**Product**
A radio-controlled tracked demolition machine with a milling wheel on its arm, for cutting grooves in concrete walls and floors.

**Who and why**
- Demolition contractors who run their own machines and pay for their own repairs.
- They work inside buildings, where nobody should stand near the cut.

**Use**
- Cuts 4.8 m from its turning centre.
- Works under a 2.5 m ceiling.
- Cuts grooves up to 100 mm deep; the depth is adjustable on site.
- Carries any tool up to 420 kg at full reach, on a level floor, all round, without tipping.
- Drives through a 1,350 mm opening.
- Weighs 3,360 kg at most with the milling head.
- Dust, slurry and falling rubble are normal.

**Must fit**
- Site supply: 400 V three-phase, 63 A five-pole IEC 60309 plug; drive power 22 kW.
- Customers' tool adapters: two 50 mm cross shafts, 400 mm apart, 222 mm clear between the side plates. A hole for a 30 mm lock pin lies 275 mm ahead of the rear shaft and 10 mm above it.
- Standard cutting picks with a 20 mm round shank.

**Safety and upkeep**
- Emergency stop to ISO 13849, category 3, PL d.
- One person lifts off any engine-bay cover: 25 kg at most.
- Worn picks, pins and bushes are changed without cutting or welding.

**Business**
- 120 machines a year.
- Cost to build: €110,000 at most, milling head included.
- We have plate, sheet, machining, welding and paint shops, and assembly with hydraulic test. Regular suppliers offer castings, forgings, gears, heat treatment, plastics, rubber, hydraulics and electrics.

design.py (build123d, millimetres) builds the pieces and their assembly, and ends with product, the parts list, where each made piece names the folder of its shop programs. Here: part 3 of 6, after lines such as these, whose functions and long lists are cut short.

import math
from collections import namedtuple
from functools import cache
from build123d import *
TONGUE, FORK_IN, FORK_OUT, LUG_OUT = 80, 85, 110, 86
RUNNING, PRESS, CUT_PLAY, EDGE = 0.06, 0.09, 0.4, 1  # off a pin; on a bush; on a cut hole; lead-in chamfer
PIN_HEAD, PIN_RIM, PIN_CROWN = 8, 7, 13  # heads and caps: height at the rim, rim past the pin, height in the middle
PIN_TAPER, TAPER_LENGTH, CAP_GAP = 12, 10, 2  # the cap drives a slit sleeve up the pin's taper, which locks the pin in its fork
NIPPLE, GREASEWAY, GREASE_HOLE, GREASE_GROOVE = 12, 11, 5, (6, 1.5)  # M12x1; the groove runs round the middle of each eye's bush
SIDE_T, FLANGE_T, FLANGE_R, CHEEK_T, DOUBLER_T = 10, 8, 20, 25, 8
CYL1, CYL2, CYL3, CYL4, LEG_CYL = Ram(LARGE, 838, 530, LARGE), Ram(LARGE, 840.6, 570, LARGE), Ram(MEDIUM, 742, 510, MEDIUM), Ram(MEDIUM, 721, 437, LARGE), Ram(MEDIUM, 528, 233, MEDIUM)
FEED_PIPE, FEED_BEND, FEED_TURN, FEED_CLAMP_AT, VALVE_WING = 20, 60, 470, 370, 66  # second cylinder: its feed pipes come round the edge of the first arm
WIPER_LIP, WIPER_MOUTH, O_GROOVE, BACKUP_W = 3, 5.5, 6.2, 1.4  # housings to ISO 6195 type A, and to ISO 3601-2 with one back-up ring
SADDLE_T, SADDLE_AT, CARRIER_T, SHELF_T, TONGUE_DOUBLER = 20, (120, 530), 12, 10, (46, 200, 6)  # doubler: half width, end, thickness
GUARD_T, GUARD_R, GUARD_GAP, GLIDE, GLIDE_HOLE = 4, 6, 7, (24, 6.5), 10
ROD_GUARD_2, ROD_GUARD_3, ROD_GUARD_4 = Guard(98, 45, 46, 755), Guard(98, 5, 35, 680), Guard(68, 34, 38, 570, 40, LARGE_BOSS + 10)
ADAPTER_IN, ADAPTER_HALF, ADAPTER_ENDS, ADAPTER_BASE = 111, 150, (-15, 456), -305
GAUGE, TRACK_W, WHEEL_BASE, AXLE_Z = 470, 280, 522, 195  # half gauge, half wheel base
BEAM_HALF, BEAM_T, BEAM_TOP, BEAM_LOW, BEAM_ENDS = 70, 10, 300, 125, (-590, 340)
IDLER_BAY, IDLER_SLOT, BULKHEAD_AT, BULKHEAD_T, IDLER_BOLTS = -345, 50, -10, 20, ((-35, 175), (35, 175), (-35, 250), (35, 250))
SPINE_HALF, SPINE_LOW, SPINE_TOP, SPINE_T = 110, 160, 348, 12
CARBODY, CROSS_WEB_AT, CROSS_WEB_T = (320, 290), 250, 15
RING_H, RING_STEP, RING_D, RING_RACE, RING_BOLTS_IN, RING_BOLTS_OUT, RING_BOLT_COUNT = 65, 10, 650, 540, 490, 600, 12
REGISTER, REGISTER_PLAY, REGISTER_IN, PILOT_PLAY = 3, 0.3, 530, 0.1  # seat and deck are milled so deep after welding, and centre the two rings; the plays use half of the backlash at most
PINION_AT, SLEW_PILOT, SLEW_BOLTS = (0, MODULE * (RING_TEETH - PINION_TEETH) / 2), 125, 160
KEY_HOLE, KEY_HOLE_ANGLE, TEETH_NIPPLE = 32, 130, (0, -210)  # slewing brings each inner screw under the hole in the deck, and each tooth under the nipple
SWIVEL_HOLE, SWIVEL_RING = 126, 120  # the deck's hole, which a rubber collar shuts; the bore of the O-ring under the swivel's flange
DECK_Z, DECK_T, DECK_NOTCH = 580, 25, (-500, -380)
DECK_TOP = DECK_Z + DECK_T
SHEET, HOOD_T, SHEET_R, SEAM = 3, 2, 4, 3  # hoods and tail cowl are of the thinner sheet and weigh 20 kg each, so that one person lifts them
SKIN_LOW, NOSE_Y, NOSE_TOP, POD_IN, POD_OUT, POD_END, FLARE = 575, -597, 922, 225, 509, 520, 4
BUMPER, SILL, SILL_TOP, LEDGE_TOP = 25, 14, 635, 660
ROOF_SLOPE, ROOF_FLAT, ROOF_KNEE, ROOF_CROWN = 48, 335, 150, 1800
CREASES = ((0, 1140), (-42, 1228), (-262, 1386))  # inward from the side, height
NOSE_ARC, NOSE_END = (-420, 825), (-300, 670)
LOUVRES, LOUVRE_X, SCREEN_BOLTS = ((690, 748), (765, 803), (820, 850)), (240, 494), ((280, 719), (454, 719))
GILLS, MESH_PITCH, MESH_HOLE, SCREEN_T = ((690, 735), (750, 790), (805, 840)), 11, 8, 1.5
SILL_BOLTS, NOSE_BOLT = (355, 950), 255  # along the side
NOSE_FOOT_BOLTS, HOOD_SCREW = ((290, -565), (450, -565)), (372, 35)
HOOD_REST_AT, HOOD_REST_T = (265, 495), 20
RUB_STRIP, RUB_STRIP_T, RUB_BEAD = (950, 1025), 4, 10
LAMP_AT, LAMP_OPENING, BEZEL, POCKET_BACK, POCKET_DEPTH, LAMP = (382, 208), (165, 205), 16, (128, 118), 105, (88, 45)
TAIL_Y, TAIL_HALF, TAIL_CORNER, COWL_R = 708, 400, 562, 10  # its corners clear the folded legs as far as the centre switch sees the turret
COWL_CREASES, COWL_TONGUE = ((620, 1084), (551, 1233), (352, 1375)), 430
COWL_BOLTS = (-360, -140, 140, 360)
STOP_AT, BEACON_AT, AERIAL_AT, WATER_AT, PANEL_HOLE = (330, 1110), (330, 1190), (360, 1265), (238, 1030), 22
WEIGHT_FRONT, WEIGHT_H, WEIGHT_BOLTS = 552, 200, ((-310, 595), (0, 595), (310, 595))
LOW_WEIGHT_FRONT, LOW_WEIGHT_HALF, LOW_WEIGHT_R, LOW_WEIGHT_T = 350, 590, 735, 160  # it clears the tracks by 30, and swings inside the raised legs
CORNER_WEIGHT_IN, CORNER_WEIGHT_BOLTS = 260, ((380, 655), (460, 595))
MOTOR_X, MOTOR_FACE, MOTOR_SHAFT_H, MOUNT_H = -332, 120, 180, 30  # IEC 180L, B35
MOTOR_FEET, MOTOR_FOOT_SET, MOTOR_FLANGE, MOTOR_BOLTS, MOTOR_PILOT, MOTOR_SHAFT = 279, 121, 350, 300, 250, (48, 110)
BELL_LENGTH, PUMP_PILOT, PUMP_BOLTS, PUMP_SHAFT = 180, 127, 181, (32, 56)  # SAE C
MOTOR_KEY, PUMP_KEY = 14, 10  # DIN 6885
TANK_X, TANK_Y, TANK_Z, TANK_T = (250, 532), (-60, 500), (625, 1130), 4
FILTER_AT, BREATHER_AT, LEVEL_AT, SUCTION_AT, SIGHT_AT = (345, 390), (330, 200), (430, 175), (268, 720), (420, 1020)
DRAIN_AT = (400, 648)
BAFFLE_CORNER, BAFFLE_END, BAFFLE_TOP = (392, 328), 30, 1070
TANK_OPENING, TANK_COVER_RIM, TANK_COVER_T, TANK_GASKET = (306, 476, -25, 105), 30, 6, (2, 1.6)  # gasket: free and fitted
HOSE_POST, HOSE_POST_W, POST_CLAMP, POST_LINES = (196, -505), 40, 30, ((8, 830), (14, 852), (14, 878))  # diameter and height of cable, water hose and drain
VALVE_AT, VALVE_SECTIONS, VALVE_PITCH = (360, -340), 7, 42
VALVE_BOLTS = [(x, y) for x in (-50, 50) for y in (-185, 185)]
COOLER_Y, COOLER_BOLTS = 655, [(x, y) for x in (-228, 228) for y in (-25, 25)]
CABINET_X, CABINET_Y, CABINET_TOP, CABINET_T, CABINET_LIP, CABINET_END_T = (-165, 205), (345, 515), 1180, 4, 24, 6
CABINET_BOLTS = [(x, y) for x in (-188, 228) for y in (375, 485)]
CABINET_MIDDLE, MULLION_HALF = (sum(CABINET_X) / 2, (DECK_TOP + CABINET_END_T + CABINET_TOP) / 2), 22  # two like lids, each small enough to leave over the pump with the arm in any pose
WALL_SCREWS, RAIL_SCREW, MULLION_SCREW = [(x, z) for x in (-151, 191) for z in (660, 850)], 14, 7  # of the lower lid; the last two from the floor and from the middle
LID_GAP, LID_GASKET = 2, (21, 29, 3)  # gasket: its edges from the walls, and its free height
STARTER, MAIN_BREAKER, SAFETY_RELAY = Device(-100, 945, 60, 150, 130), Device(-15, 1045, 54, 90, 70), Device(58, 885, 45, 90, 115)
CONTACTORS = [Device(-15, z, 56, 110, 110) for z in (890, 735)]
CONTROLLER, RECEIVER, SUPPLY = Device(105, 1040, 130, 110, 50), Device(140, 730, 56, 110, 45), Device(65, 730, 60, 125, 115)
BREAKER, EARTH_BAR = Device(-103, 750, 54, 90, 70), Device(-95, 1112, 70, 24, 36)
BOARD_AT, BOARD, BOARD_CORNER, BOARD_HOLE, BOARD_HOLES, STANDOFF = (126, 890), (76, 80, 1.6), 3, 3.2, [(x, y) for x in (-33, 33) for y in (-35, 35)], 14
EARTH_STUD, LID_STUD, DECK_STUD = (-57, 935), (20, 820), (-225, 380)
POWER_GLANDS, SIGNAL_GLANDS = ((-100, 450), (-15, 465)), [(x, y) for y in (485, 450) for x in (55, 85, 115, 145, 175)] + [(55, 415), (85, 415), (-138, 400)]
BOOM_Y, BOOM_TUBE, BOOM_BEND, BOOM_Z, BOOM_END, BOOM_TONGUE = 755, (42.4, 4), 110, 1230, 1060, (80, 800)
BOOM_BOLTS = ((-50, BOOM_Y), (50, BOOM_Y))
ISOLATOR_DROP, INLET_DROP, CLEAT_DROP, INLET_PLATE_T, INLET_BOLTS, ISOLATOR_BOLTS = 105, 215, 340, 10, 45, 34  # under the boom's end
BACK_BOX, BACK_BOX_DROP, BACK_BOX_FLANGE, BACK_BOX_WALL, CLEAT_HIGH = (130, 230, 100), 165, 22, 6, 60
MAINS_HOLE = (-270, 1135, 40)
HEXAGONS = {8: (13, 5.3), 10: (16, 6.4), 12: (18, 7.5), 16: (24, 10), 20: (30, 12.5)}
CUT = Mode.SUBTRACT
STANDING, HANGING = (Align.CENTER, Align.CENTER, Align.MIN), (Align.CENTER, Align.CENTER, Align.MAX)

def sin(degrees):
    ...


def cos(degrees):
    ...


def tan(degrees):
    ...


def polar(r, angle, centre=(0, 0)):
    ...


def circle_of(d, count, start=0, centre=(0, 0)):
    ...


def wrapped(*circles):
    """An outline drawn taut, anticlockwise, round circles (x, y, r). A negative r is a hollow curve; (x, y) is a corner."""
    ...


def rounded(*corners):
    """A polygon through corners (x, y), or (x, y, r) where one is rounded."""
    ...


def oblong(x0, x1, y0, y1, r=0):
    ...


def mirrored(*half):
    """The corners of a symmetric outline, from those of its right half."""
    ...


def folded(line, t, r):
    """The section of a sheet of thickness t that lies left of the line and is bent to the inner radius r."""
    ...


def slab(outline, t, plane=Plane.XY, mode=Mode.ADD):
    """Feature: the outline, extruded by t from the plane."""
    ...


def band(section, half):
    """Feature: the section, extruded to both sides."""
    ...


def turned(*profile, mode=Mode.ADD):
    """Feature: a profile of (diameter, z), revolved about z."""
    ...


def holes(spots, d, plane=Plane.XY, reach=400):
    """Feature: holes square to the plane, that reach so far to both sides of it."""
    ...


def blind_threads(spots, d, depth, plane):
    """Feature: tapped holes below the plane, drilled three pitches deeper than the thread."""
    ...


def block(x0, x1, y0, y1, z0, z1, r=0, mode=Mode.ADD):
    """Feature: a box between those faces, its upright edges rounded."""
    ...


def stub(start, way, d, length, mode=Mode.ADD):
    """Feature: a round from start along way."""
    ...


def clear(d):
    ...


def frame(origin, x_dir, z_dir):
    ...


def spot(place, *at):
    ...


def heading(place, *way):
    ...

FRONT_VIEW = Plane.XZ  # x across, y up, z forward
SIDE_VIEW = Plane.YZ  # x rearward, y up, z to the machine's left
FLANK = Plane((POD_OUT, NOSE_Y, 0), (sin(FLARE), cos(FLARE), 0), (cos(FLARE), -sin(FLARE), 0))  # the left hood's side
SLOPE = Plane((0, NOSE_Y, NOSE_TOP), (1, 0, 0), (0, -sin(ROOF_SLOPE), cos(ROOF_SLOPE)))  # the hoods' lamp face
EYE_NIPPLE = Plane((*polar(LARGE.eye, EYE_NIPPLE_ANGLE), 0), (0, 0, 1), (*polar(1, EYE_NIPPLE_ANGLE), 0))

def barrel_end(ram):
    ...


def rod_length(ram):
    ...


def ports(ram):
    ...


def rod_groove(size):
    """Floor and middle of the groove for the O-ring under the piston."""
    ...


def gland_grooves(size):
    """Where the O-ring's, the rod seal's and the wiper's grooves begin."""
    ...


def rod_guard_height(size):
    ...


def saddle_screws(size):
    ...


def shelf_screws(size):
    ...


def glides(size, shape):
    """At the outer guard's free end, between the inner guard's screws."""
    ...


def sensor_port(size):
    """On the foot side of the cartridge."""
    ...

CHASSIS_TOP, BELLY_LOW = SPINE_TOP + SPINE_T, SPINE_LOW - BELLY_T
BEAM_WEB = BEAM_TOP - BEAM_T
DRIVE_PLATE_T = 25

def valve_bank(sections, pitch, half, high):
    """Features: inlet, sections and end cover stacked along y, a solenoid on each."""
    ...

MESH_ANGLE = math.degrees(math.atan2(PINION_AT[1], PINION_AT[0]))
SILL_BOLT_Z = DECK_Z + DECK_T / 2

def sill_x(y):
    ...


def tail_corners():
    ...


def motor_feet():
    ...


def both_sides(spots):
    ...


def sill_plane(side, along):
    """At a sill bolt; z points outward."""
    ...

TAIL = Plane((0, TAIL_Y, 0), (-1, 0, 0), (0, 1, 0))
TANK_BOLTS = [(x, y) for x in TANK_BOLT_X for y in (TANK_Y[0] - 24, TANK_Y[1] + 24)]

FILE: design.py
def make_deck():
    front, (bay, notch) = NOSE_Y - BUMPER, DECK_NOTCH
    with BuildPart() as deck:
        slab(rounded(*mirrored((FORK_OUT + 30, notch, 10), (FORK_OUT + 30, bay, 15), (POD_IN, bay - 40), (POD_IN, front), (sill_x(front), front), *tail_corners(), (BOOM_TONGUE[0], TAIL_Y), (*BOOM_TONGUE, 20))), DECK_T, Plane.XY.offset(DECK_Z))
        top = Plane.XY.offset(DECK_TOP)
        holes([(0, 0)], SWIVEL_HOLE, top)
        turned((REGISTER_IN, DECK_Z), (RING_D + REGISTER_PLAY, DECK_Z), (RING_D + REGISTER_PLAY, DECK_Z + REGISTER), (REGISTER_IN, DECK_Z + REGISTER), mode=CUT)
        holes([PINION_AT], SLEW_PILOT + PILOT_PLAY, top)
        holes(circle_of(RING_BOLTS_OUT, RING_BOLT_COUNT), 16, top)
        holes([polar(RING_BOLTS_IN / 2, KEY_HOLE_ANGLE)], KEY_HOLE, top)
        holes([TEETH_NIPPLE], NIPPLE, top)
        holes(WEIGHT_BOLTS, clear(20), top)
        holes([polar(SLEW_BOLTS / 2, MESH_ANGLE + 45 + 90 * k, PINION_AT) for k in range(4)] + motor_feet() + TANK_BOLTS, 12, top)
        holes([*BOOM_BOLTS, *both_sides(NOSE_FOOT_BOLTS), *CABINET_BOLTS, *[(VALVE_AT[0] + x, VALVE_AT[1] + y) for x, y in VALVE_BOLTS]], 10, top)
        holes([DECK_STUD], 6, top)
        for side in (-1, 1):
            for along in (NOSE_BOLT, *SILL_BOLTS):
                blind_threads([(0, 0)], 10, 20, sill_plane(side, along))
        blind_threads([(x, SILL_BOLT_Z) for x in COWL_BOLTS], 10, 20, TAIL)
    return deck.part


def make_deck_plug():
    peg = KEY_HOLE + 0.4
    with BuildPart() as plug:
        turned((0, -14), (peg - 3, -14), (peg, -11), (peg, 0), (KEY_HOLE + 10, 0), (KEY_HOLE + 10, 3), (12, 4), (12, 14), (0, 14))
    return plug.part


def make_hose_post():
    """Stands near the first arm's pivot; x and y are the machine's x and z."""
    with BuildPart() as post:
        slab(rounded(*mirrored((HOSE_POST_W / 2, DECK_TOP), (HOSE_POST_W / 2, POST_LINES[-1][1] + 20, 8))), SIDE_T)
    return post.part


def make_line_clamp():
    """Grips the three lines to the tool, which run along x."""
    with BuildPart() as clamp:
        block(-15, 15, POST_LINES[0][1] - 14, POST_LINES[-1][1] + 16, -POST_CLAMP, 0, 3)
        for d, z in POST_LINES:
            holes([(z, -POST_CLAMP / 2)], d, Plane.YZ)
    return clamp.part


def roof_line():
    """Corners (y, z, r) of the hoods' profile, from the nose to the tail."""
    half = ROOF_SLOPE / 2
    knee = polar(ROOF_FLAT + ROOF_KNEE * tan(half / 2), ROOF_SLOPE, (NOSE_Y, NOSE_TOP))
    crown = polar((ROOF_KNEE + ROOF_CROWN) * tan(half / 2) + 10, half, knee)
    return [(NOSE_Y, NOSE_TOP), (*knee, ROOF_KNEE), (*crown, ROOF_CROWN), (POD_END, crown[1])]


HOOD_TOP = roof_line()[-1][1]


def pod_profile():
    front = NOSE_Y - BUMPER
    return rounded((front, SKIN_LOW), (front, SILL_TOP, SHEET_R), (NOSE_Y, LEDGE_TOP, SHEET_R + SHEET), *roof_line(), (POD_END, SKIN_LOW))


@cache
def pod():
    """The skin of the left pod: its profile, cut by its flared and creased side."""
    section = rounded((-500, 0), (SILL, 0), (SILL, SILL_TOP, SHEET_R), (0, LEDGE_TOP, SHEET_R + SHEET), *[(*c, SHEET_R) for c in CREASES[:2]], CREASES[2], (-500, CREASES[2][1]))
    with BuildPart() as skin:
        slab(pod_profile(), 500, SIDE_VIEW.offset(POD_IN))
        slab(section, 1400, Plane(FLANK.from_local_coords((1250, 0, 0)), FLANK.z_dir, -FLANK.x_dir), Mode.INTERSECT)
    return skin.part


def nose_outline(gap=0):
    """The nose's share of a pod, seen from the side."""
    top, middle, end = (NOSE_Y - 1, NOSE_TOP - 1 + gap), (NOSE_ARC[0] + 0.6 * gap, NOSE_ARC[1] + 0.8 * gap), (NOSE_END[0] + gap, NOSE_END[1] + 0.4 * gap)
    corners = [end, (end[0], 0), (2 * NOSE_Y, 0), (2 * NOSE_Y, top[1]), top]
    return Face(Wire([Edge.make_three_point_arc(top, middle, end), *[Edge.make_line(a, b) for a, b in zip(corners, corners[1:])]]))


def pod_faces(nose, flank):
    """The faces of the skin for one panel: of the nose or the hood, and of the side or the front and top."""
    share = Solid.extrude(SIDE_VIEW * nose_outline(0 if nose else SEAM), (1000, 0, 0))
    faces = [f for f in pod().faces() if (f.normal_at().X > 0.1 if flank else abs(f.normal_at().X) < 1e-6 and f.normal_at().Z - f.normal_at().Y > 0.1)]
    return [piece for f in faces for piece in ((f & share if nose else f - share) or Compound([])).faces()]


def nose_front():
    x0, x1 = LOUVRE_X
    with BuildPart() as front:
        thicken(pod_faces(True, False), SHEET)
        for z0, z1 in LOUVRES:
            edges = [x0, *[x + way * 13 for x, z in SCREEN_BOLTS for way in (-1, 1) if z0 < z < z1], x1]
            for left, right in zip(edges[::2], edges[1::2]):
                slab(oblong(left, right, z0, z1, 4), 20, FRONT_VIEW.offset(-NOSE_Y - 10), CUT)
        holes(SCREEN_BOLTS, clear(6), FRONT_VIEW.offset(-NOSE_Y), 10)
    return front.part


def nose_side():
    inside = Pos(-NOSE_Y - 16, -14) * nose_outline()
    with BuildPart() as side:
        thicken(pod_faces(True, True), SHEET)
        for z0, z1 in GILLS:
            slab((oblong(16, 400, z0, z1) & inside).face(), 20, FLANK.offset(-10), CUT)
        holes([(0, 0)], clear(10), sill_plane(1, NOSE_BOLT), 10)
    return side.part


def hood_side():
    with BuildPart() as side:
        thicken(pod_faces(False, True), HOOD_T)
        for along in SILL_BOLTS:
            holes([(0, 0)], clear(10), sill_plane(1, along), 10)
    return side.part


def bezel_screws():
    return [(x * (LAMP_OPENING[0] / 2 + 8), y * (LAMP_OPENING[1] / 2 - 25)) for x in (-1, 1) for y in (-1, 1)]


def centred(size, r, grow=0):
    return oblong(-size[0] / 2 - grow, size[0] / 2 + grow, -size[1] / 2 - grow, size[1] / 2 + grow, r + grow)


def hood_roof():
    with BuildPart() as roof:
        thicken(pod_faces(False, False), HOOD_T)
        slab(Pos(*LAMP_AT) * centred(LAMP_OPENING, 25), 20, SLOPE.offset(-10), CUT)
        holes([(LAMP_AT[0] + x, LAMP_AT[1] + y) for x, y in bezel_screws()], 3, SLOPE, 10)
        holes([HOOD_SCREW], clear(8), SLOPE, 10)
        holes([HOOD_REST_AT], clear(8), Plane.XY.offset(HOOD_TOP), 10)
    return roof.part


def make_left_nose_front():
    return nose_front()


def make_right_nose_front():
    return mirror(nose_front(), Plane.YZ)


def make_left_nose_side():
    return nose_side()


def make_right_nose_side():
    return mirror(nose_side(), Plane.YZ)


def make_left_hood_side():
    return hood_side()


def make_right_hood_side():
    return mirror(hood_side(), Plane.YZ)


def make_left_hood_roof():
    return hood_roof()


def make_right_hood_roof():
    return mirror(hood_roof(), Plane.YZ)


def make_hood_rim():
    """Stiffens the roof along the arm's slot."""
    line = roof_line()
    with BuildPart() as rim:
        slab(rounded(polar(8, ROOF_SLOPE, line[0]), *line[1:], *[(c[0] + 35 * (c is not line[-1]), c[1] - 45, *c[2:]) for c in line[:0:-1]], polar(65, ROOF_SLOPE, (NOSE_Y + 35, NOSE_TOP - 45))), SHEET)
    return rim.part


def make_nose_return():
    with BuildPart() as plate:
        slab((pod_profile() & rounded((2 * NOSE_Y, SKIN_LOW), (DECK_NOTCH[0] - 40, SKIN_LOW), (DECK_NOTCH[0] - 40, DECK_TOP + 15), (NOSE_Y + 28, LEDGE_TOP), (NOSE_Y + 28, NOSE_TOP - 1), (2 * NOSE_Y, NOSE_TOP - 1))).face(), SHEET)
    return plate.part


def make_nose_foot():
    (x0, y), (x1, _) = NOSE_FOOT_BOLTS
    with BuildPart() as foot:
        slab(rounded(*mirrored(((x1 - x0) / 2 + 25, NOSE_Y - BUMPER), ((x1 - x0) / 2 + 25, y + 18, 10))), 6)
        holes([((x0 - x1) / 2, y), ((x1 - x0) / 2, y)], clear(10))
    return foot.part


def make_hood_lug():
    """Carries the hood's front screw; drawn in the side view."""
    tip = polar(HOOD_SCREW[1] + 22, ROOF_SLOPE, (NOSE_Y, NOSE_TOP))
    with BuildPart() as lug:
        band(folded([tip, (NOSE_Y, NOSE_TOP), (NOSE_Y, NOSE_TOP - 52)], 8, 8), 25)
        stub((*polar(HOOD_SCREW[1], ROOF_SLOPE, (NOSE_Y, NOSE_TOP)), 0), (sin(ROOF_SLOPE), -cos(ROOF_SLOPE), 0), 8, 10, CUT)
    return lug.part


def make_hood_rest():
    """Hangs under the cowl's cap and carries the hood's rear corner; drawn in the side view."""
    y, cap = HOOD_REST_AT[1], COWL_CREASES[-1][1]
    with BuildPart() as rest:
        band(rounded((y - 15, HOOD_TOP), (y - 15, HOOD_TOP - 28, 5), (POD_END + 50, HOOD_TOP - 28, 20), (POD_END + 50, cap), (POD_END + SEAM, cap), (POD_END + SEAM, HOOD_TOP)), HOOD_REST_T / 2)
        blind_threads([(0, 0)], 8, 16, Plane((y, HOOD_TOP, 0), (1, 0, 0), (0, 1, 0)))
    return rest.part


def make_screen():
    """Lies behind the louvres, about their middle."""
    middle, half = sum(LOUVRE_X) / 2, (LOUVRE_X[1] - LOUVRE_X[0]) / 2
    screws = [(x - middle, z) for x, z in SCREEN_BOLTS]
    rows = [(z0 + z1) / 2 + (k - (round((z1 - z0) / MESH_PITCH) - 1) / 2) * MESH_PITCH for z0, z1 in LOUVRES for k in range(round((z1 - z0) / MESH_PITCH))]
    mesh = [(k * MESH_PITCH, z) for k in range(-11, 12) for z in rows if not any(abs(k * MESH_PITCH - x) < 14 and abs(z - at) < 30 for x, at in screws)]
    with BuildPart() as screen:
        edge = oblong(-half - 8, half + 8, LOUVRES[0][0] - 12, LOUVRES[-1][1] + 12, 5).outer_wire()
        slab(Face(edge, [Pos(*at) * Wire.make_rect(MESH_HOLE, MESH_HOLE) for at in mesh]), SCREEN_T)
        holes(screws, clear(6))
    return screen.part


def rub_ends(z):
    return (z - NOSE_TOP) / tan(ROOF_SLOPE) + 16, POD_END - NOSE_Y - 6


def make_rub_strip():
    z0, z1 = RUB_STRIP
    with BuildPart() as strip:
        slab(rounded(*[(at, z0, 3) for at in rub_ends(z0)], *[(at, z1, 3) for at in rub_ends(z1)[::-1]]), RUB_STRIP_T)
    return strip.part


def make_rub_bead():
    """A square bar along the rub strip's upper edge."""
    start, end = rub_ends(RUB_STRIP[1] + RUB_BEAD)
    with BuildPart() as bead:
        block(round(start), end, 0, RUB_BEAD, 0, RUB_BEAD)
    return bead.part


# The lamp's wall, in the frame of the bezel; its z looks forward.
LAMP_WALL = Plane((0, POCKET_DEPTH * cos(ROOF_SLOPE), -POCKET_DEPTH * sin(ROOF_SLOPE)), (1, 0, 0), (0, -cos(ROOF_SLOPE), sin(ROOF_SLOPE)))
LAMP_SCREWS = ((-28, 0), (28, 0))


def make_lamp_pocket():
    with BuildPart() as pocket:
        slab(centred(LAMP_OPENING, 25, BEZEL), 4)
        loft([centred(LAMP_OPENING, 25, -5), LAMP_WALL.offset(-4) * centred(POCKET_BACK, 18, 4)], ruled=True)
        loft([centred(LAMP_OPENING, 25, -10), LAMP_WALL * centred(POCKET_BACK, 18)], ruled=True, mode=CUT)
        slab(centred(LAMP_OPENING, 25, -10), 4, mode=CUT)
        holes(bezel_screws(), clear(3), reach=5)
        holes(LAMP_SCREWS, clear(5), LAMP_WALL, 10)
        holes([(0, 0)], 16, LAMP_WALL, 10)
    return pocket.part


def make_lamp():
    side, depth = LAMP
    with BuildPart() as lamp:
        block(-side / 2, side / 2, -side / 2, side / 2, 0, depth, 14)
        block(7 - side / 2, side / 2 - 7, 7 - side / 2, side / 2 - 7, depth - 3, depth, 8, CUT)
        holes(LAMP_SCREWS, 5, reach=12)
    return lamp.part


@cache
def tail():
    """The skin of the tail cowl: its plan, cut by the hoods' section."""
    start = POD_END + SEAM
    with BuildPart() as skin:
        slab(rounded(*mirrored((sill_x(start), start), *tail_corners())), 1000, Plane.XY.offset(SKIN_LOW))
        slab(rounded(*mirrored((COWL_CREASES[0][0], 0), COWL_CREASES[0], *[(*c, COWL_R) for c in COWL_CREASES[1:]])), 400, FRONT_VIEW.offset(-TAIL_Y - 50), Mode.INTERSECT)
    return skin.part


def make_cowl_wall():
    with BuildPart() as wall:
        thicken([f for f in tail().faces() if abs(f.normal_at().Z) < 1e-6 and f.normal_at().Y > -0.5], HOOD_T)
        with Locations(*[TAIL.location * Pos(x, 870 + 24 * k) for x in (-105, 105) for k in range(16)]):
            Box(190, 11, 20, mode=CUT)
        holes([(x, SILL_BOLT_Z) for x in COWL_BOLTS], clear(10), TAIL, 10)
        holes([(-x, z) for x, z in (STOP_AT, BEACON_AT, AERIAL_AT, WATER_AT)], PANEL_HOLE + CUT_PLAY, TAIL, 10)
        slab(oblong(-BOOM_TONGUE[0] - SEAM, BOOM_TONGUE[0] + SEAM, 0, DECK_TOP + SEAM, SEAM), 20, TAIL.offset(-10), CUT)
        holes([(-MAINS_HOLE[0], MAINS_HOLE[1])], MAINS_HOLE[2], TAIL, 10)
    return wall.part


def make_cowl_cap():
    half, top = POD_IN - SHEET - SEAM, COWL_CREASES[-1][1]
    with BuildPart() as cap:
        thicken([f for f in tail().faces() if f.normal_at().Z > 0.1], HOOD_T)
        slab(rounded(*mirrored((half, COWL_TONGUE, 15), (half, POD_END + 10))), HOOD_T, Plane.XY.offset(top))
    return cap.part


def grommet(hole, bore, wall=HOOD_T):
    with BuildPart() as eyelet:
        turned((bore, -4), (hole - 1, -4), (hole + 3, -1), (hole + 3, 0), (hole, 0), (hole, wall), (hole + 8, wall), (hole + 8, wall + 3), (bore, wall + 3))
    return eyelet.part


def panel_unit(*head):
    """A unit for a 22 mm panel hole: its head stands above z = 0, its thread goes through."""
    with BuildPart() as unit:
        turned((0, -28), (PANEL_HOLE, -28), (PANEL_HOLE, 0), *head)
    return unit.part


def make_stop_button():
    return panel_unit((44, 0), (44, 4), (28, 6), (28, 22), (40, 24), (40, 32), (26, 38), (0, 39))


def make_contact_block():
    """Screws on the stop button from behind, and is its nut."""
    with BuildPart() as contacts:
        block(-15, 15, -23.5, 23.5, 0, 52, 2)
        holes([(0, 0)], PANEL_HOLE, reach=27)
    return contacts.part


def make_beacon():
    return panel_unit((70, 0), (70, 14), (62, 16), (58, 50), (40, 62), (0, 65))


def make_aerial():
    return panel_unit((48, 0), (48, 8), (30, 14), (24, 70), (0, 74))


def make_water_coupling():
    return panel_unit((36, 0), (36, 12), (28, 12), (28, 26), (48, 28), (48, 42), (18, 42), (18, 20), (0, 20))



WEIGHT_TOP = DECK_TOP + WEIGHT_H
WEIGHT_END = (608, WEIGHT_FRONT, 10), (TAIL_HALF - 2, TAIL_Y - 5, 15)


def make_corner_weight():
    """Stands on the counterweight, beside the cooler."""
    with BuildPart() as weight:
        slab(rounded(*WEIGHT_END, (CORNER_WEIGHT_IN, WEIGHT_END[1][1], 10), (CORNER_WEIGHT_IN, WEIGHT_FRONT, 10)), WEIGHT_H)
        holes(CORNER_WEIGHT_BOLTS, clear(20))
    return weight.part


def make_counterweight():
    with BuildPart() as weight:
        slab(rounded(*mirrored(*WEIGHT_END)), WEIGHT_H)
        blind_threads(both_sides(CORNER_WEIGHT_BOLTS), 20, 40, Plane.XY.offset(WEIGHT_H))
        blind_threads([(x, -y) for x, y in WEIGHT_BOLTS], 20, 40, Plane((0, 0, 0), (1, 0, 0), (0, 0, -1)))
        blind_threads([(x, COOLER_Y + y) for x, y in COOLER_BOLTS], 10, 22, Plane.XY.offset(WEIGHT_H))
    return weight.part


def make_low_weight():
    """Hangs under the deck, on the counterweight's screws."""
    with BuildPart() as weight:
        slab(oblong(-LOW_WEIGHT_HALF, LOW_WEIGHT_HALF, LOW_WEIGHT_FRONT, TAIL_Y - 10, 40), LOW_WEIGHT_T)
        Cylinder(LOW_WEIGHT_R, LOW_WEIGHT_T, align=STANDING, mode=Mode.INTERSECT)
        holes(WEIGHT_BOLTS, clear(20))
    return weight.part


def make_motor_mount():
    with BuildPart() as mount:
        turned((0, -18), (12, -18), (12, 0), (60, 0), (60, 3), (54, MOUNT_H / 2), (60, MOUNT_H - 3), (60, MOUNT_H), (12, MOUNT_H), (12, MOUNT_H - 18), (0, MOUNT_H - 18))
    return mount.part


# The power unit lies about z, which points from the motor's flange to the pump; y is up.
MOTOR_LENGTH, MOTOR_FOOT_T, MOTOR_FLANGE_T = 600, 20, 18


def make_motor():
    foot = Plane((0, -MOTOR_SHAFT_H, 0), (1, 0, 0), (0, 1, 0))
    with BuildPart() as motor:
        turned((MOTOR_SHAFT[0] + 12.2, 5), (MOTOR_PILOT, 5), (MOTOR_PILOT, 0), (MOTOR_FLANGE, 0), (MOTOR_FLANGE, -MOTOR_FLANGE_T), (240, -MOTOR_FLANGE_T), (240, -65), (296, -80), (296, -460), (350, -460),
               (350, 50 - MOTOR_LENGTH), (290, -MOTOR_LENGTH), (0, -MOTOR_LENGTH), (0, -400.2), (MOTOR_SHAFT[0] + 12.2, -400.2))
        with Locations(*[Rot(0, 0, a) * Pos(158, 0, -270) for a in range(-15, 200, 15)]):
            Box(30, 5, 380)
        block(-75, 75, 140, 265, -250, -90, 12)  # terminal box
        for side in (-1, 1):
            block(*sorted((side * 70, side * 168)), -MOTOR_SHAFT_H, MOTOR_FOOT_T - MOTOR_SHAFT_H, -440, -85)
            block(*sorted((side * 70, side * 100)), -MOTOR_SHAFT_H, -100, -440, -85)
        holes([(side * MOTOR_FEET / 2, MOTOR_FOOT_SET + k * MOTOR_FEET) for side in (-1, 1) for k in (0, 1)], 14.5, foot, MOTOR_FOOT_T + 1)
        holes(circle_of(MOTOR_BOLTS, 4, 45), 18.5, reach=MOTOR_FLANGE_T)
    return motor.part


def keyed_shaft(d, length, key, collar, inside):
    """A unit's shaft, with its key on +x; its shoulder is at z = 0."""
    with BuildPart() as shaft:
        turned((0, -inside), (collar, -inside), (collar, 0), (d, 0), (d, length - 1), (d - 2, length), (0, length))
        block(0, d / 2 + 3, -key / 2, key / 2, 8, length - 5)
    return shaft.part


def make_motor_shaft():
    return keyed_shaft(*MOTOR_SHAFT, MOTOR_KEY, MOTOR_SHAFT[0] + 12, 400)


def make_pump_shaft():
    return keyed_shaft(*PUMP_SHAFT, PUMP_KEY, PUMP_SHAFT[0] + 8, 120)


def make_coupling():
    (motor_d, motor_end), (pump_d, pump_length) = MOTOR_SHAFT, PUMP_SHAFT
    pump_end = BELL_LENGTH - pump_length
    with BuildPart() as coupling:
        turned((motor_d, 50), (85, 50), (85, 95), (105, 95), (105, 140), (80, 140), (80, BELL_LENGTH - 14), (pump_d, BELL_LENGTH - 14), (pump_d, pump_end), (0, pump_end), (0, motor_end), (motor_d, motor_end))
        block(0, motor_d / 2 + 3.8, -MOTOR_KEY / 2, MOTOR_KEY / 2, 50, motor_end, mode=CUT)
        block(0, pump_d / 2 + 3.3, -PUMP_KEY / 2, PUMP_KEY / 2, pump_end, BELL_LENGTH, mode=CUT)
    return coupling.part


def make_bell_housing():
    with BuildPart() as bell:
        turned((MOTOR_PILOT + 0.05, 0), (MOTOR_FLANGE, 0), (MOTOR_FLANGE, 18), (266, 18), (216, BELL_LENGTH - 26), (216, BELL_LENGTH), (PUMP_PILOT + 0.05, BELL_LENGTH), (PUMP_PILOT + 0.05, BELL_LENGTH - 26), (196, BELL_LENGTH - 26), (MOTOR_PILOT + 0.05, 10))
        holes(circle_of(MOTOR_BOLTS, 4, 45), clear(16))
        holes(circle_of(PUMP_BOLTS, 2, 90), 16, Plane.XY.offset(BELL_LENGTH), 26)
    return bell.part


PUMP_LENGTH, PUMP_INLET, PUMP_INLET_LENGTH = 240, Plane((-60, -40, 86), z_dir=(-1, 0, -1)), 45


def make_pump():
    with BuildPart() as pump:
        slab(wrapped((0, -PUMP_BOLTS / 2, 18), (0, 0, 76), (0, PUMP_BOLTS / 2, 18), (0, 0, 76)), 20)
        turned((0, -10), (PUMP_PILOT, -10), (PUMP_PILOT, 20), (0, 20))
        block(-80, 80, -70, 70, 20, PUMP_LENGTH, 30)
        block(-70, -20, 70, 110, 130, 220, 6)  # load-sensing regulator
        stub(PUMP_INLET.origin, PUMP_INLET.z_dir, 58, PUMP_INLET_LENGTH)
        holes([(0, 0)], PUMP_SHAFT[0] + 8.2, reach=120.2)
        holes(circle_of(PUMP_BOLTS, 2, 90), clear(16), reach=21)
    return pump.part


def make_tank_trough():
    (x0, x1), (y0, y1), (z0, z1) = TANK_X, TANK_Y, TANK_Z
    with BuildPart() as trough:
        slab(folded([(y1, z1), (y1, z0), (y0, z0), (y0, z1)][::-1], TANK_T, 6), x1 - x0 - 2 * TANK_T, SIDE_VIEW.offset(x0 + TANK_T))
    return trough.part


def tank_wall(ported):
    (y0, y1), (z0, z1) = TANK_Y, TANK_Z
    with BuildPart() as wall:
        slab(oblong(y0 - 6, y1 + 6, z0 - 6, z1), TANK_T)
        for at, d in [(SUCTION_AT, 50)] if ported else [(SIGHT_AT, 40), (DRAIN_AT, 28)]:
            holes([at], d)
    return wall.part


def make_tank_inner_wall():
    return tank_wall(True)


def make_tank_outer_wall():
    return tank_wall(False)


TANK_LID_T, FILTER_D, FILTER_BOLTS = 8, 100, 130


def tank_cover_bolts():
    (x0, x1, y0, y1), out = TANK_OPENING, TANK_COVER_RIM / 2
    xs, ys = (x0 - out, (x0 + x1) / 2, x1 + out), (y0 - out, (y0 + y1) / 2, y1 + out)
    return [(x, y) for x in xs for y in ys if (x, y) != (xs[1], ys[1])]


def make_tank_lid():
    (x0, x1), (y0, y1) = TANK_X, TANK_Y
    with BuildPart() as lid:
        slab(oblong(x0 - 6, x1 + 6, y0 - 6, y1 + 6, 5) - oblong(*TANK_OPENING, 20), TANK_LID_T)
        holes([FILTER_AT], FILTER_D + 1)
        holes(circle_of(FILTER_BOLTS, 4, 45, FILTER_AT) + tank_cover_bolts(), 8)
        holes([BREATHER_AT, LEVEL_AT], 20)
    return lid.part


def make_tank_baffle():
    """Walls off the suction: oil from the filter must go forward along the outer wall, round the baffle's end and back."""
    (x, y), floor = BAFFLE_CORNER, TANK_Z[0] + TANK_T
    with BuildPart() as baffle:
        slab(folded([(TANK_X[0] + TANK_T, y), (x, y), (x, BAFFLE_END)], TANK_T, 6), BAFFLE_TOP - floor, Plane.XY.offset(floor))
    return baffle.part


def tank_cover(t):
    x0, x1, y0, y1 = TANK_OPENING
    slab(oblong(x0 - TANK_COVER_RIM, x1 + TANK_COVER_RIM, y0 - TANK_COVER_RIM, y1 + TANK_COVER_RIM, 15), t)
    holes(tank_cover_bolts(), clear(8))


def make_tank_cover():
    """Shuts the cleaning hatch."""
    with BuildPart() as cover:
        tank_cover(TANK_COVER_T)
    return cover.part


def make_cover_gasket():
    with BuildPart() as gasket:
        tank_cover(TANK_GASKET[0])
        slab(oblong(*TANK_OPENING, 20), TANK_GASKET[0], mode=CUT)
    return gasket.part


def make_tank_foot():
    with BuildPart() as foot:
        slab(oblong(-25, 25, -18, 70, 8), TANK_Z[0] - DECK_TOP)
        holes([(0, 0)], clear(12))
    return foot.part


def make_suction_stub():
    with BuildPart() as pipe:
        turned((40, -TANK_T), (49.6, -TANK_T), (49.6, 0), (60, 0), (60, 6), (48, 6), (48, 38), (46, 40), (40, 40))
    return pipe.part


def make_sight_glass():
    with BuildPart() as glass:
        turned((0, -TANK_T), (39.6, -TANK_T), (39.6, 0), (54, 0), (54, 10), (34, 10), (34, 7), (0, 7))
    return glass.part


def make_drain_plug():
    with BuildPart() as plug:
        turned((0, -TANK_T), (27.6, -TANK_T), (27.6, 0), (36, 0), (36, 8), (26, 8), (26, 12), (0, 12))
        slab(rounded(*circle_of(11.5, 6)), 7, Plane.XY.offset(5), CUT)
    return plug.part


def make_return_filter():
    with BuildPart() as bowl:
        turned((0, -260), (FILTER_D - 10, -260), (FILTER_D, -250), (FILTER_D, 0), (155, 0), (155, 12), (104, 12), (104, 75), (90, 85), (0, 85))
        holes(circle_of(FILTER_BOLTS, 4, 45), clear(8))
    return bowl.part


def make_breather():
    with BuildPart() as cap:
        turned((0, -12), (20, -12), (20, 0), (32, 0), (32, 14), (62, 16), (62, 48), (52, 54), (0, 54))
    return cap.part


def make_level_switch():
    with BuildPart() as switch:
        turned((0, -220), (16, -220), (16, -190), (9, -190), (9, -12), (20, -12), (20, 0), (32, 0), (32, 12), (26, 12), (26, 40), (0, 40))
    return switch.part


VALVE_HALF, VALVE_HIGH = 65, 190


def make_main_valve():
    with BuildPart() as valve:
        block(-VALVE_HALF, VALVE_HALF, -200, 200, 0, 14, 8)
        valve_bank(VALVE_SECTIONS, VALVE_PITCH, VALVE_HALF, VALVE_HIGH)
        holes(VALVE_BOLTS, clear(10), reach=15)
    return valve.part


def make_cooler():
    """Core, shroud and fan motor; the air leaves toward the tail."""
    with BuildPart() as cooler:
        block(-245, 245, -40, 40, 0, 8, 6)
        block(-205, 205, -32, 32, 8, 460, 4)
        with Locations(*[(0, 32, 45 + 20 * k) for k in range(20)]):
            Box(370, 8, 10, mode=CUT)
        stub((0, -32, 235), (0, -1, 0), 370, 35)
        stub((0, -67, 235), (0, -1, 0), 110, 40)
        holes(COOLER_BOLTS, clear(10), reach=9)
    return cooler.part


CABINET_LOW = DECK_TOP + CABINET_END_T
BACK_WALL = FRONT_VIEW.offset(CABINET_T - CABINET_Y[1])
DEVICES = (STARTER, MAIN_BREAKER, *CONTACTORS, SAFETY_RELAY, CONTROLLER, RECEIVER, SUPPLY, BREAKER, EARTH_BAR)
LID = FRONT_VIEW.offset(LID_GAP - CABINET_Y[0])
LID_TURNS = [Pos(*CABINET_MIDDLE) * Rot(0, 0, angle) * Pos(-CABINET_MIDDLE[0], -CABINET_MIDDLE[1]) for angle in (0, 180)]  # the lower lid, and the upper

LID_SCREWS = [*WALL_SCREWS, (CABINET_MIDDLE[0], CABINET_LOW + RAIL_SCREW), (CABINET_MIDDLE[0], CABINET_MIDDLE[1] - MULLION_SCREW)]


def device_screws(device):
    return [(side * (device.w / 2 - 8), side * (device.h / 2 + 8)) for side in (-1, 1)]


def make_cabinet_shell():
    (x0, x1), (y0, y1) = CABINET_X, CABINET_Y
    with BuildPart() as shell:
        slab(folded([(x1 - CABINET_LIP - 6, y0), (x1, y0), (x1, y1), (x0, y1), (x0, y0), (x0 + CABINET_LIP + 6, y0)], CABINET_T, 4), CABINET_TOP - CABINET_LOW, Plane.XY.offset(CABINET_LOW))
        holes([spot(turn, *at) for turn in LID_TURNS for at in WALL_SCREWS], 4, FRONT_VIEW.offset(-y0), 10)
        holes([(d.x + x, d.z + z) for d in DEVICES for x, z in device_screws(d)], 4, BACK_WALL, 10)
        holes([EARTH_STUD], clear(6), BACK_WALL, 10)
        holes([(BOARD_AT[0] + x, BOARD_AT[1] + z) for x, z in BOARD_HOLES], 4.2, BACK_WALL, 10)
    return shell.part


OPENING_HALF = (CABINET_X[1] - CABINET_X[0]) / 2 - CABINET_LIP - 6


def make_cabinet_rail():
    """Closes the lips' frame above and below; its outer edge lies on x."""
    with BuildPart() as rail:
        slab(oblong(-OPENING_HALF, OPENING_HALF, 0, CABINET_LIP + 6), CABINET_T)
        holes([(0, RAIL_SCREW)], 4)
    return rail.part


def make_cabinet_mullion():
    """Lies between the lips, behind the gap between the two lids."""
    with BuildPart() as mullion:
        slab(oblong(-OPENING_HALF, OPENING_HALF, -MULLION_HALF, MULLION_HALF), CABINET_T)
        holes([(0, -MULLION_SCREW), (0, MULLION_SCREW)], 4)
    return mullion.part


def make_lid_gasket():
    outer, inner, high = LID_GASKET
    top = CABINET_MIDDLE[1] - MULLION_HALF + CABINET_LIP + 6
    edge = lambda inset, r: oblong(CABINET_X[0] + inset, CABINET_X[1] - inset, CABINET_LOW + inset, top - inset, r)
    with BuildPart() as gasket:
        slab(edge(outer, 10) - edge(inner, 2), high, Plane.XY.offset(-high))
    return gasket.part


def cabinet_end(ears):
    (x0, x1), (y0, y1) = CABINET_X, CABINET_Y
    return oblong(x0 - ears, x1 + ears, y0 - SHEET, y1 + 4, 5)


def make_cabinet_floor():
    with BuildPart() as floor:
        slab(cabinet_end(40), CABINET_END_T)
        holes(CABINET_BOLTS, clear(10))
    return floor.part


def make_cabinet_roof():
    with BuildPart() as roof:
        slab(cabinet_end(4), CABINET_END_T)
        holes(POWER_GLANDS, 32)
        holes(SIGNAL_GLANDS, 16)
    return roof.part


def make_cabinet_lid():
    with BuildPart() as lid:
        slab(oblong(CABINET_X[0] + 5, CABINET_X[1] - 5, CABINET_LOW + 3, CABINET_MIDDLE[1] - 1, 5), SHEET)
        holes(LID_SCREWS, clear(4))
        holes([LID_STUD], clear(6))
    return lid.part


def cable_gland(thread, bore):
    with BuildPart() as fitting:
        turned((bore, -8), (thread, -8), (thread, 0), (thread + 8, 0), (thread + 8, 20), (thread, 28), (bore, 28))
    return fitting.part


def make_power_gland():
    return cable_gland(32, 22)


def make_signal_gland():
    return cable_gland(16, 10)


def make_earth_lug():
    with BuildPart() as lug:
        slab(wrapped((0, 0, 5.5), (0, 14, 3)), 1)
        stub((0, 9, 4), (0, 1, 0), 7, 9)
        holes([(0, 0)], 6.5)
    return lug.part


def switchgear(device, terminals):
    """A unit for the back wall: mounting plate, body, and a row of terminals above and below."""
    w, h = device.w / 2, device.h / 2
    with BuildPart() as unit:
        block(-w, w, -h - 15, h + 15, 0, 4, 3)
        block(-w, w, -h, h, 4, device.depth - 15, 3)
        if h > 25:
            block(-w + 3, w - 3, -h + 20, h - 20, device.depth - 15, device.depth, 3)
        holes([((k - (terminals - 1) / 2) * (device.w - 8) / terminals, side * max(h - 10, 5)) for k in range(terminals) for side in (-1, 1)], 7, Plane.XY.offset(device.depth - 15), 8)
        holes(device_screws(device), clear(4), reach=5)
    return unit.part


def make_soft_starter():
    return switchgear(STARTER, 3)


def make_main_breaker():
    return switchgear(MAIN_BREAKER, 3)


def make_safety_relay():
    return switchgear(SAFETY_RELAY, 4)


def make_contactor():
    return switchgear(CONTACTORS[0], 3)


def make_controller():
    return switchgear(CONTROLLER, 10)


def make_receiver():
    return switchgear(RECEIVER, 4)


def make_power_supply():
    return switchgear(SUPPLY, 4)


def make_breaker():
    return switchgear(BREAKER, 3)


def make_earth_bar():
    return switchgear(EARTH_BAR, 6)


def make_fuse_board():
    with BuildPart() as board:
        slab(centred(BOARD, BOARD_CORNER), BOARD[2])
        holes(BOARD_HOLES, BOARD_HOLE)
    return board.part


BOOM_FOOT_T = 12


def make_boom():
    """The cable guide: a tube that rises from the deck's tail and bends to the rear."""
    (d, wall), rise, reach = BOOM_TUBE, BOOM_Z - DECK_TOP - BOOM_FOOT_T, BOOM_END - BOOM_Y
    with BuildPart() as boom:
        with BuildLine(Plane.YZ):
            FilletPolyline((0, 0), (0, rise), (reach, rise), radius=BOOM_BEND)
        with BuildSketch():
            Circle(d / 2)
            Circle(d / 2 - wall, mode=CUT)
        sweep()
    return boom.part


def make_boom_foot():
    with BuildPart() as foot:
        slab(oblong(-70, 70, BOOM_Y - 35, BOOM_Y + 35, 12), BOOM_FOOT_T)
        holes(BOOM_BOLTS, clear(10))
        holes([(0, BOOM_Y)], 14)  # vent
    return foot.part


INLET_SCREWS, ISOLATOR_SCREWS = [circle_of(2 * half * math.sqrt(2), 4, 45) for half in (INLET_BOLTS, ISOLATOR_BOLTS)]
BACK_BOX_SCREWS = [(x * (BACK_BOX[0] + BACK_BOX_FLANGE) / 2, y * BACK_BOX[1] / 2) for x in (-1, 1) for y in (-0.8, 0, 0.8)]
CLEAT_BOLTS, PLATE_STUD = ((-30, 0), (30, 0)), (-45, -156)
BOX_ENTRY = Plane((BACK_BOX[0] / 2, BACK_BOX_DROP + MAINS_HOLE[1] - BOOM_Z, -75), (0, 1, 0), (1, 0, 0))


def make_inlet_plate():
    """Carries isolator, inlet and cleat on its face, and the back box behind them."""
    half, (top, low) = BACK_BOX[0] / 2 + BACK_BOX_FLANGE, [side * (BACK_BOX[1] / 2 + 10) - BACK_BOX_DROP for side in (1, -1)]
    with BuildPart() as plate:
        slab(rounded(*mirrored((50, -CLEAT_DROP - 30, 12), (half, low, 12), (half, top, 12), (25, 32, 12))), INLET_PLATE_T)
        holes([(0, -INLET_DROP), (0, -ISOLATOR_DROP)], 66)
        for spots, drop, d in ((INLET_SCREWS, INLET_DROP, 6), (ISOLATOR_SCREWS, ISOLATOR_DROP, 6), (BACK_BOX_SCREWS, BACK_BOX_DROP, 6), ([PLATE_STUD], 0, 6), (CLEAT_BOLTS, CLEAT_DROP, 10)):
            holes([(x, y - drop) for x, y in spots], d)
        holes([(0, 0)], 12)  # vent
    return plate.part


def make_back_box():
    """Shuts in the terminals of inlet and isolator; the seal in its flange lies on the plate at z = 0."""
    (w, h, depth), wall = BACK_BOX, BACK_BOX_WALL
    with BuildPart() as box:
        slab(centred((w + 2 * BACK_BOX_FLANGE, h + 20), 12), wall, Plane.XY.offset(-wall))
        slab(centred((w, h), 12), depth, Plane.XY.offset(-depth))
        slab(centred((w, h), 12, -wall), depth - wall, Plane.XY.offset(wall - depth), CUT)
        holes(BACK_BOX_SCREWS, clear(6))
        holes([(0, 0)], 32, BOX_ENTRY, 2 * wall)
    return box.part


def make_isolator():
    """A flush switch; up to three padlocks go through its handle when it is off."""
    with BuildPart() as switch:
        block(-44, 44, -44, 44, 0, 6, 6)
        turned((0, -60), (64, -60), (64, 22), (58, 26), (0, 26))
        block(-7, 7, -34, 34, 26, 46, 4)
        holes([(y, 37) for y in (-20, 0, 20)], 8.5, Plane.YZ)
        holes(ISOLATOR_SCREWS, clear(6))
    return switch.part


def make_cable_cleat():
    """Grips the trailing cable, which loops up from it to the plug."""
    with BuildPart() as cleat:
        block(-44, 44, -22, 22, 0, CLEAT_HIGH, 8)
        holes([(0, CLEAT_HIGH / 2)], 30, Plane.XZ)
        holes(CLEAT_BOLTS, clear(10))
    return cleat.part


def make_inlet():
    """IEC 60309, 63 A, five poles."""
    with BuildPart() as inlet:
        block(-55, 55, -55, 55, 0, 6, 8)
        turned((0, -30), (58, -30), (58, 6), (84, 6), (84, 40), (70, 44), (70, 110), (62, 110), (62, 45), (0, 45))
        for x, y in circle_of(36, 5, 90):
            stub((x, y, 45), (0, 0, 1), 8, 50)
        holes(INLET_SCREWS, clear(6))
    return inlet.part


# ---------------------------------------------------------------- standard parts


def hexagon_bolt(d, length):
    flats, height = HEXAGONS[d]
    with BuildPart() as bolt:
        turned((0, 0), (flats, 0), (flats / cos(30), flats / 16), (flats / cos(30), height - flats / 16), (flats, height), (0, height))
        slab(rounded(*circle_of(flats / cos(30), 6)), height, mode=Mode.INTERSECT)
        turned((0, -length), (d - 1.2, -length), (d, 0.6 - length), (d, 0), (0, 0))
    return bolt.part


def socket_screw(d, length, head):
    """head: its profile, from the underside up."""
    key, top = 0.65 * d / cos(30), head[-1][1] if head else 0
    with BuildPart() as screw:
        turned((0, -length), (0.85 * d, -length), (d, 0.075 * d - length), (d, 0), *head, (0, top))
        slab(rounded(*circle_of(key * (1 if head else 0.75), 6)), 0.35 * d, Plane.XY.offset(top - 0.35 * d), CUT)
    return screw.part


def cap_screw(d, length):
    head = {4: 7, 5: 8.5, 6: 10, 12: 18, 16: 24, 20: 30}[d]
    return socket_screw(d, length, [(head, 0), (head, 0.9 * d), (head - 0.18 * d, d)])


def button_screw(d, length):
    head = {3: 5.7, 4: 7.6, 5: 9.5, 6: 10.5, 8: 14}[d]
    return socket_screw(d, length, [(head, 0), (head, 0.08 * d), (0.9 * head, 0.22 * d), (0.8 * d, 0.55 * d)])


def make_grease_nipple():
    with BuildPart() as nipple:
        turned((0, -6), (NIPPLE, -6), (NIPPLE, 0), (NIPPLE + 2, 0), (NIPPLE + 2, 3), (5, 5), (5, 7), (6.5, 8), (5, 10), (0, 10))
    return nipple.part


# ---------------------------------------------------------------- where each copy sits, what holds it, and in which order it goes in

places, bodies, joins, joints, loops, stops, couples, drives = {}, {"chassis": []}, [], [], [], [], [], []
X, Y, Z = Vector(1, 0, 0), Vector(0, 1, 0), Vector(0, 0, 1)
HERE, FLIP = Location(), Rot(180, 0, 0)
ALONG = Rot(0, 90, 0)  # in a link's frame: x outward on the machine's left, z along the link


def numbers(vector):
    return [round(v, 4) for v in vector]


class Bench:
    """The steps that build one group. Places and ways are given in the bench's own frame."""

    def __init__(self, name, body, place=HERE):
        self.name, self.body, self.place, self.steps = name, body, place, []

    def copy(self, piece, at, body=None):
        places.setdefault(piece, []).append(self.place * at)
        name = f"{piece}-{len(places[piece])}"
        bodies.setdefault(body or self.body, []).append(name)
        return name

    def step(self, names, way, travel=250, **words):
        if isinstance(way, list):
            words["path"] = [numbers(heading(self.place, *move)) for move in way]
        elif way and self.steps:
            words.update({"from": numbers(heading(self.place, *way).normalized()), "travel": travel})
        self.steps.append({"put": names, **words})

    def put(self, piece, at=HERE, way=None, to=(), how="weld", body=None, **words):
        """One copy; without a way it comes along its own z."""
        name = self.copy(piece, at, body)
        self.step([name], way or (None if "in_place" in words else heading(at, *Z)), **words)
        joins.extend([name, other, how] for other in to)
        return name

    def unit(self, fixed, moving, at, body, way=None, inner=HERE):
        """Both parts of a bought unit; the moving one belongs to that body."""
        pair = [self.copy(fixed, at), self.copy(moving, at * inner, body)]
        self.step(pair, way or heading(at, *Z))
        return pair

    def screws(self, piece, face, spots, body=None, way=None, **words):
        """Screws that go into one face; its z points out."""
        names = [self.copy(piece, face * Pos(*at), body) for at in spots]
        self.step(names, way or heading(face, *Z), **words)
        return names

    def take(self, group, way, travel=900, **words):
        self.steps.append({"group": group.name, "steps": group.steps})
        self.step(["@" + group.name], way, travel, **words) if len(self.steps) > 1 else self.steps.append({"put": ["@" + group.name]})

    def bushes(self, piece, at, tube, half=TONGUE):
        for turn in (HERE, FLIP):
            self.put(piece, Pos(*at) * turn * Pos(0, 0, half), to=[tube], how="press")

    def pin(self, piece, at, body, turn=HERE, grips=()):
        """A pin from +z with its grease nipple; sleeve, cap and bolt go on from the other side."""
        half, size, bolt = PINS[piece]
        head, foot = at * turn * Pos(0, 0, half), at * turn * FLIP * Pos(0, 0, half)
        self.put(piece, head, body=body)
        if piece not in SOLID_PINS:
            self.put("Grease nipple", head * Pos(0, 0, PIN_CROWN), body=body)
        if size != "Lock":
            self.put(f"{size} sleeve", foot, None, grips, "press", body, travel=120)  # wedged tight by the cap
            foot *= Pos(0, 0, CAP_GAP)
        self.put(f"{size} cap", foot, body=body, travel=120)
        self.put(bolt, foot * Pos(0, 0, PIN_CROWN), body=body, travel=120)


PINS = {"Main pin": (FORK_OUT, "Main", "Bolt M16x35"), "Short main pin": (LUG_OUT, "Main", "Bolt M16x35"), "Long link pin": (FORK_OUT, "Link", "Bolt M16x35"),
        "Short link pin": (LUG_OUT, "Link", "Bolt M16x35"), "Tilt pin": (FORK_OUT, "Main", "Bolt M16x35"), "Lock pin": (ADAPTER_IN + CHEEK_T, "Lock", "Bolt M12x30")}
SOLID_PINS = ("Tilt pin", "Lock pin")


def eye_pin(place, other):
    """The place of a cylinder's pin, turned so that its grease outlet lies across the load, where bending doesn't stretch the pin."""
    axis = heading(place, *Z)
    return frame(place.position, axis.cross(other.position - place.position), axis)


def hinge(name, on, moves, place, span=None, **words):
    joints.append({"name": name, "type": "hinge", "on": on, "moves": moves, "at": numbers(place.position), "axis": numbers(heading(place, *Z)), **({"range": list(span)} if span else {}), **words})


def loop(between, place):
    loops.append({"between": between, "at": numbers(place.position), "axis": numbers(heading(place, *Z))})


def drive(joint, by, rated, peak, speed, brake=True):
    drives.append({"joint": joint, "by": by, "rated": rated, "peak": peak, "speed": speed, "brake": brake})


def pair_at(bench, piece, at, sides):
    """The two bosses or rings of a fork, each welded into its side plate."""
    return [bench.put(piece, Pos(*at) * turn, to=plates) for turn, plates in zip((HERE, FLIP), sides)]


PRESSURES = (180, 250)  # bar: of the system, and of the shock valves; the legs' holding cartridges open at 300
RAMS, END_STOPS, LOCKED = {}, {}, {}  # LOCKED names barrel and piston seal; what holds is the oil that the holding valve shuts in between them


def on_barrel(size, z):
    """The place of a block on the side away from the guard."""
    return Pos(0, -size.tube / 2, z) * Rot(0, 0, 180)


def cylinder(name, ram, kind, foot, head, on, pushes, flow, guard_side=1, rod_guard=None, pulls=False):
    """A cylinder between two pin places, fed with so many litres a minute. One that lifts by pulling is rated by its rod side."""
    size, big, ends = ram.size, ram.size.name, ram.size.ends
    line = head.position - foot.position
    base, length = frame(foot.position, heading(foot, *Z) * guard_side, line), line.length
    barrel_body, rod_body, end = f"{name} barrel", f"{name} rod", barrel_end(ram)
    shoulder, ring_z = length - ram.head.flat - rod_length(ram), gland_grooves(size)[0] + (O_GROOVE - BACKUP_W) / 2
    outer, inner, seal = Bench(f"{name} cylinder", barrel_body, base), Bench(f"{name} rod unit", rod_body, base), Bench(f"{name} gland unit", barrel_body, base)

    tube, (foot_port, rod_port), fed = outer.put(f"{kind} barrel"), ports(ram), "Second" if ram is CYL2 else big
    fittings = [(f"{fed} holding valve", foot_port), (f"{big} port elbow", rod_port)] + [(f"{fed} pipe clamp", FEED_CLAMP_AT if ram is CYL2 else (foot_port + rod_port) / 2)] * (ram is not LEG_CYL)
    for piece, z in fittings:
        outer.put(piece, on_barrel(size, z), -Y, [tube])  # the cartridge and the clamp's jaws go in after welding
    for z in SADDLE_AT if rod_guard else ():
        outer.put(f"{big} saddle", Pos(0, 0, z), Y, [tube])
    cap = outer.put(f"{big} end cap", way=-Z, to=[tube])
    foot_eye = outer.put(f"{ends} eye", Rot(0, -90, 0), -Z, [cap])  # the bore is honed after this last weld
    outer.put(f"{ends} eye bush", Rot(0, -90, 0), to=[foot_eye], how="press")
    if ram is CYL1:
        outer.put("Load sensor", on_barrel(size, foot_port) * sensor_port(size).location)

    bar, rod_end, rod_eye = inner.put(f"{kind} rod", Pos(0, 0, shoulder)), Pos(0, 0, length) * Rot(0, 90, 0), "Tilt eye" if ram is CYL4 else f"{ends} eye"
    head_eye = inner.put(rod_eye, rod_end, Z, [bar])  # friction-welded over the rod's whole section, and the flash taken off before the rod is ground
    if rod_guard:
        post = inner.put(f"{big} carrier", Pos(0, 0, length - ram.head.flat - CARRIER_T / 2), -Z, [bar], travel=ram.closed)
        inner.put(f"{big} shelf", frame((0, rod_guard_height(size) - SHELF_T, length), X, Y), to=[post])
    inner.put(f"{rod_eye} bush", rod_end, to=[head_eye], how="press")
    if ram is CYL4:
        inner.put("Grease nipple", rod_end * EYE_NIPPLE.location)
    head_nut = seal.put(f"{big} gland", Pos(0, 0, end))
    seal.put(f"{ends} rod seal", Pos(0, 0, end), in_place="opened")
    seal.put(f"{ends} wiper", Pos(0, 0, end), in_place="opened")
    seal.put(f"{big} back-up ring", Pos(0, 0, end), in_place="opened")
    seal.put(f"{big} O-ring", Pos(0, 0, end + ring_z), in_place="opened")
    inner.take(seal, -Z)
    inner.put(f"{ends} rod O-ring", Pos(0, 0, shoulder + rod_groove(size)[1]), in_place="opened")
    disc = inner.put(f"{big} piston", Pos(0, 0, shoulder), -Z)
    lip = inner.put(f"{big} piston seal", Pos(0, 0, shoulder), in_place="opened")
    outer.take(inner, Z)

    span = [round(ram.closed - length, 3), round(ram.closed + ram.stroke - length, 3)]
    hinge(f"{name} cylinder swing", on, barrel_body, foot)
    joints.append({"name": f"{name} stroke", "type": "slide", "on": barrel_body, "moves": rod_body, "at": numbers(spot(base, 0, 0, end)), "axis": numbers(line.normalized()), "range": span})
    END_STOPS[name] = [bar, cap], [disc, head_nut]
    stops.extend({"joint": f"{name} stroke", "at": at, "between": pair} for at, pair in zip(span, END_STOPS[name]))
    loop([rod_body, pushes], head)
    RAMS[name], LOCKED[name] = (base, ram, length), [tube, lip]
    area = math.pi * (size.bore**2 - pulls * size.rod**2) / 4
    drive(f"{name} stroke", [tube, disc], *[round(bar * area / 10, -3) for bar in PRESSURES], round(flow * 1e6 / 60 / area))
    return outer


def guards(name, rod_guard, shape):
    """The two telescoping guards of a cylinder that is in place."""
    base, ram, length = RAMS[name]
    size, bench = ram.size, Bench(name, f"{name} barrel", base)
    bench.steps = machine.steps
    bench.put(f"{size.name} barrel guard", way=Y, travel=150)
    bench.screws("Button screw M8x16", frame((0, size.guard + GUARD_T, 0), X, Y), [(x, -z) for x, z in saddle_screws(size)], travel=100)
    outer, web = Bench(rod_guard.lower() + " unit", f"{name} rod", base), frame((0, rod_guard_height(size), length), X, Y)
    channel, screw, face = outer.put(rod_guard, Pos(0, 0, length) * Rot(0, 180, 0)), "Button screw M8x16", web * Pos(0, 0, GUARD_T)
    if shape is ROD_GUARD_3:
        outer.put("Tongue doubler", face, to=[channel])
        screw, face = "Button screw M8x20", face * Pos(0, 0, TONGUE_DOUBLER[2])
    for at in glides(size, shape):
        outer.put("Guard glide", web * Pos(*at) * FLIP, to=[channel], how="press")
    bench.take(outer, [Z * -15] * bool(shape.boss) + [Y * 130, Z * -150, X * 400])
    bench.screws(screw, face, shelf_screws(size), f"{name} rod", [Y * 30, Z * -200, X * 400])


machine = Bench("machine", "chassis")

# Chassis weldment: spine, cross webs, track beams, slew seat and both leg brackets
chassis = Bench("chassis frame", "chassis")
belly = chassis.put("Belly", Pos(0, 0, BELLY_LOW))
spine = [chassis.put("Spine side", SIDE_VIEW.offset(x).location, Z, [belly]) for x in (SPINE_HALF - SPINE_T, -SPINE_HALF)]
webs = [[chassis.put("Cross web", frame((0, y + side * CROSS_WEB_T / 2, 0), X * side, Y * -side), X * side, [wall]) for y in (-CROSS_WEB_AT, 0, CROSS_WEB_AT)] for side, wall in zip((1, -1), spine)]
chassis_top = chassis.put("Chassis top", Pos(0, 0, SPINE_TOP), to=spine + webs[0] + webs[1])
for side, pair in zip((1, -1), webs):
    beam_unit = Bench(f"track beam {'left' if side > 0 else 'right'}", "chassis", Pos(side * GAUGE, 0))
    inner_at, outer_at = (-BEAM_HALF, BEAM_HALF - BEAM_T)[::side]
    beam = beam_unit.put("Track beam side", SIDE_VIEW.offset(inner_at).location)
    walls = [beam_unit.put("Bulkhead", FRONT_VIEW.offset(-y).location, X * side, [beam]) for y in (BULKHEAD_AT + BULKHEAD_T, BEAM_ENDS[1] - 5)]
    beam_unit.put("Track beam top", Pos(0, 0, BEAM_WEB), to=[beam, beam_unit.put("Track beam side", SIDE_VIEW.offset(outer_at).location, X * side, walls)])
    plate = beam_unit.put("Drive plate", SIDE_VIEW.offset(-BEAM_HALF - DRIVE_PLATE_T if side > 0 else BEAM_HALF).location, X * -side, [beam])
    chassis.take(beam_unit, X * side)
    joins.extend([[plate, pair[-1], "weld"], *([beam, web, "weld"] for web in pair)])
drum = chassis.put("Slew drum", to=[chassis_top])
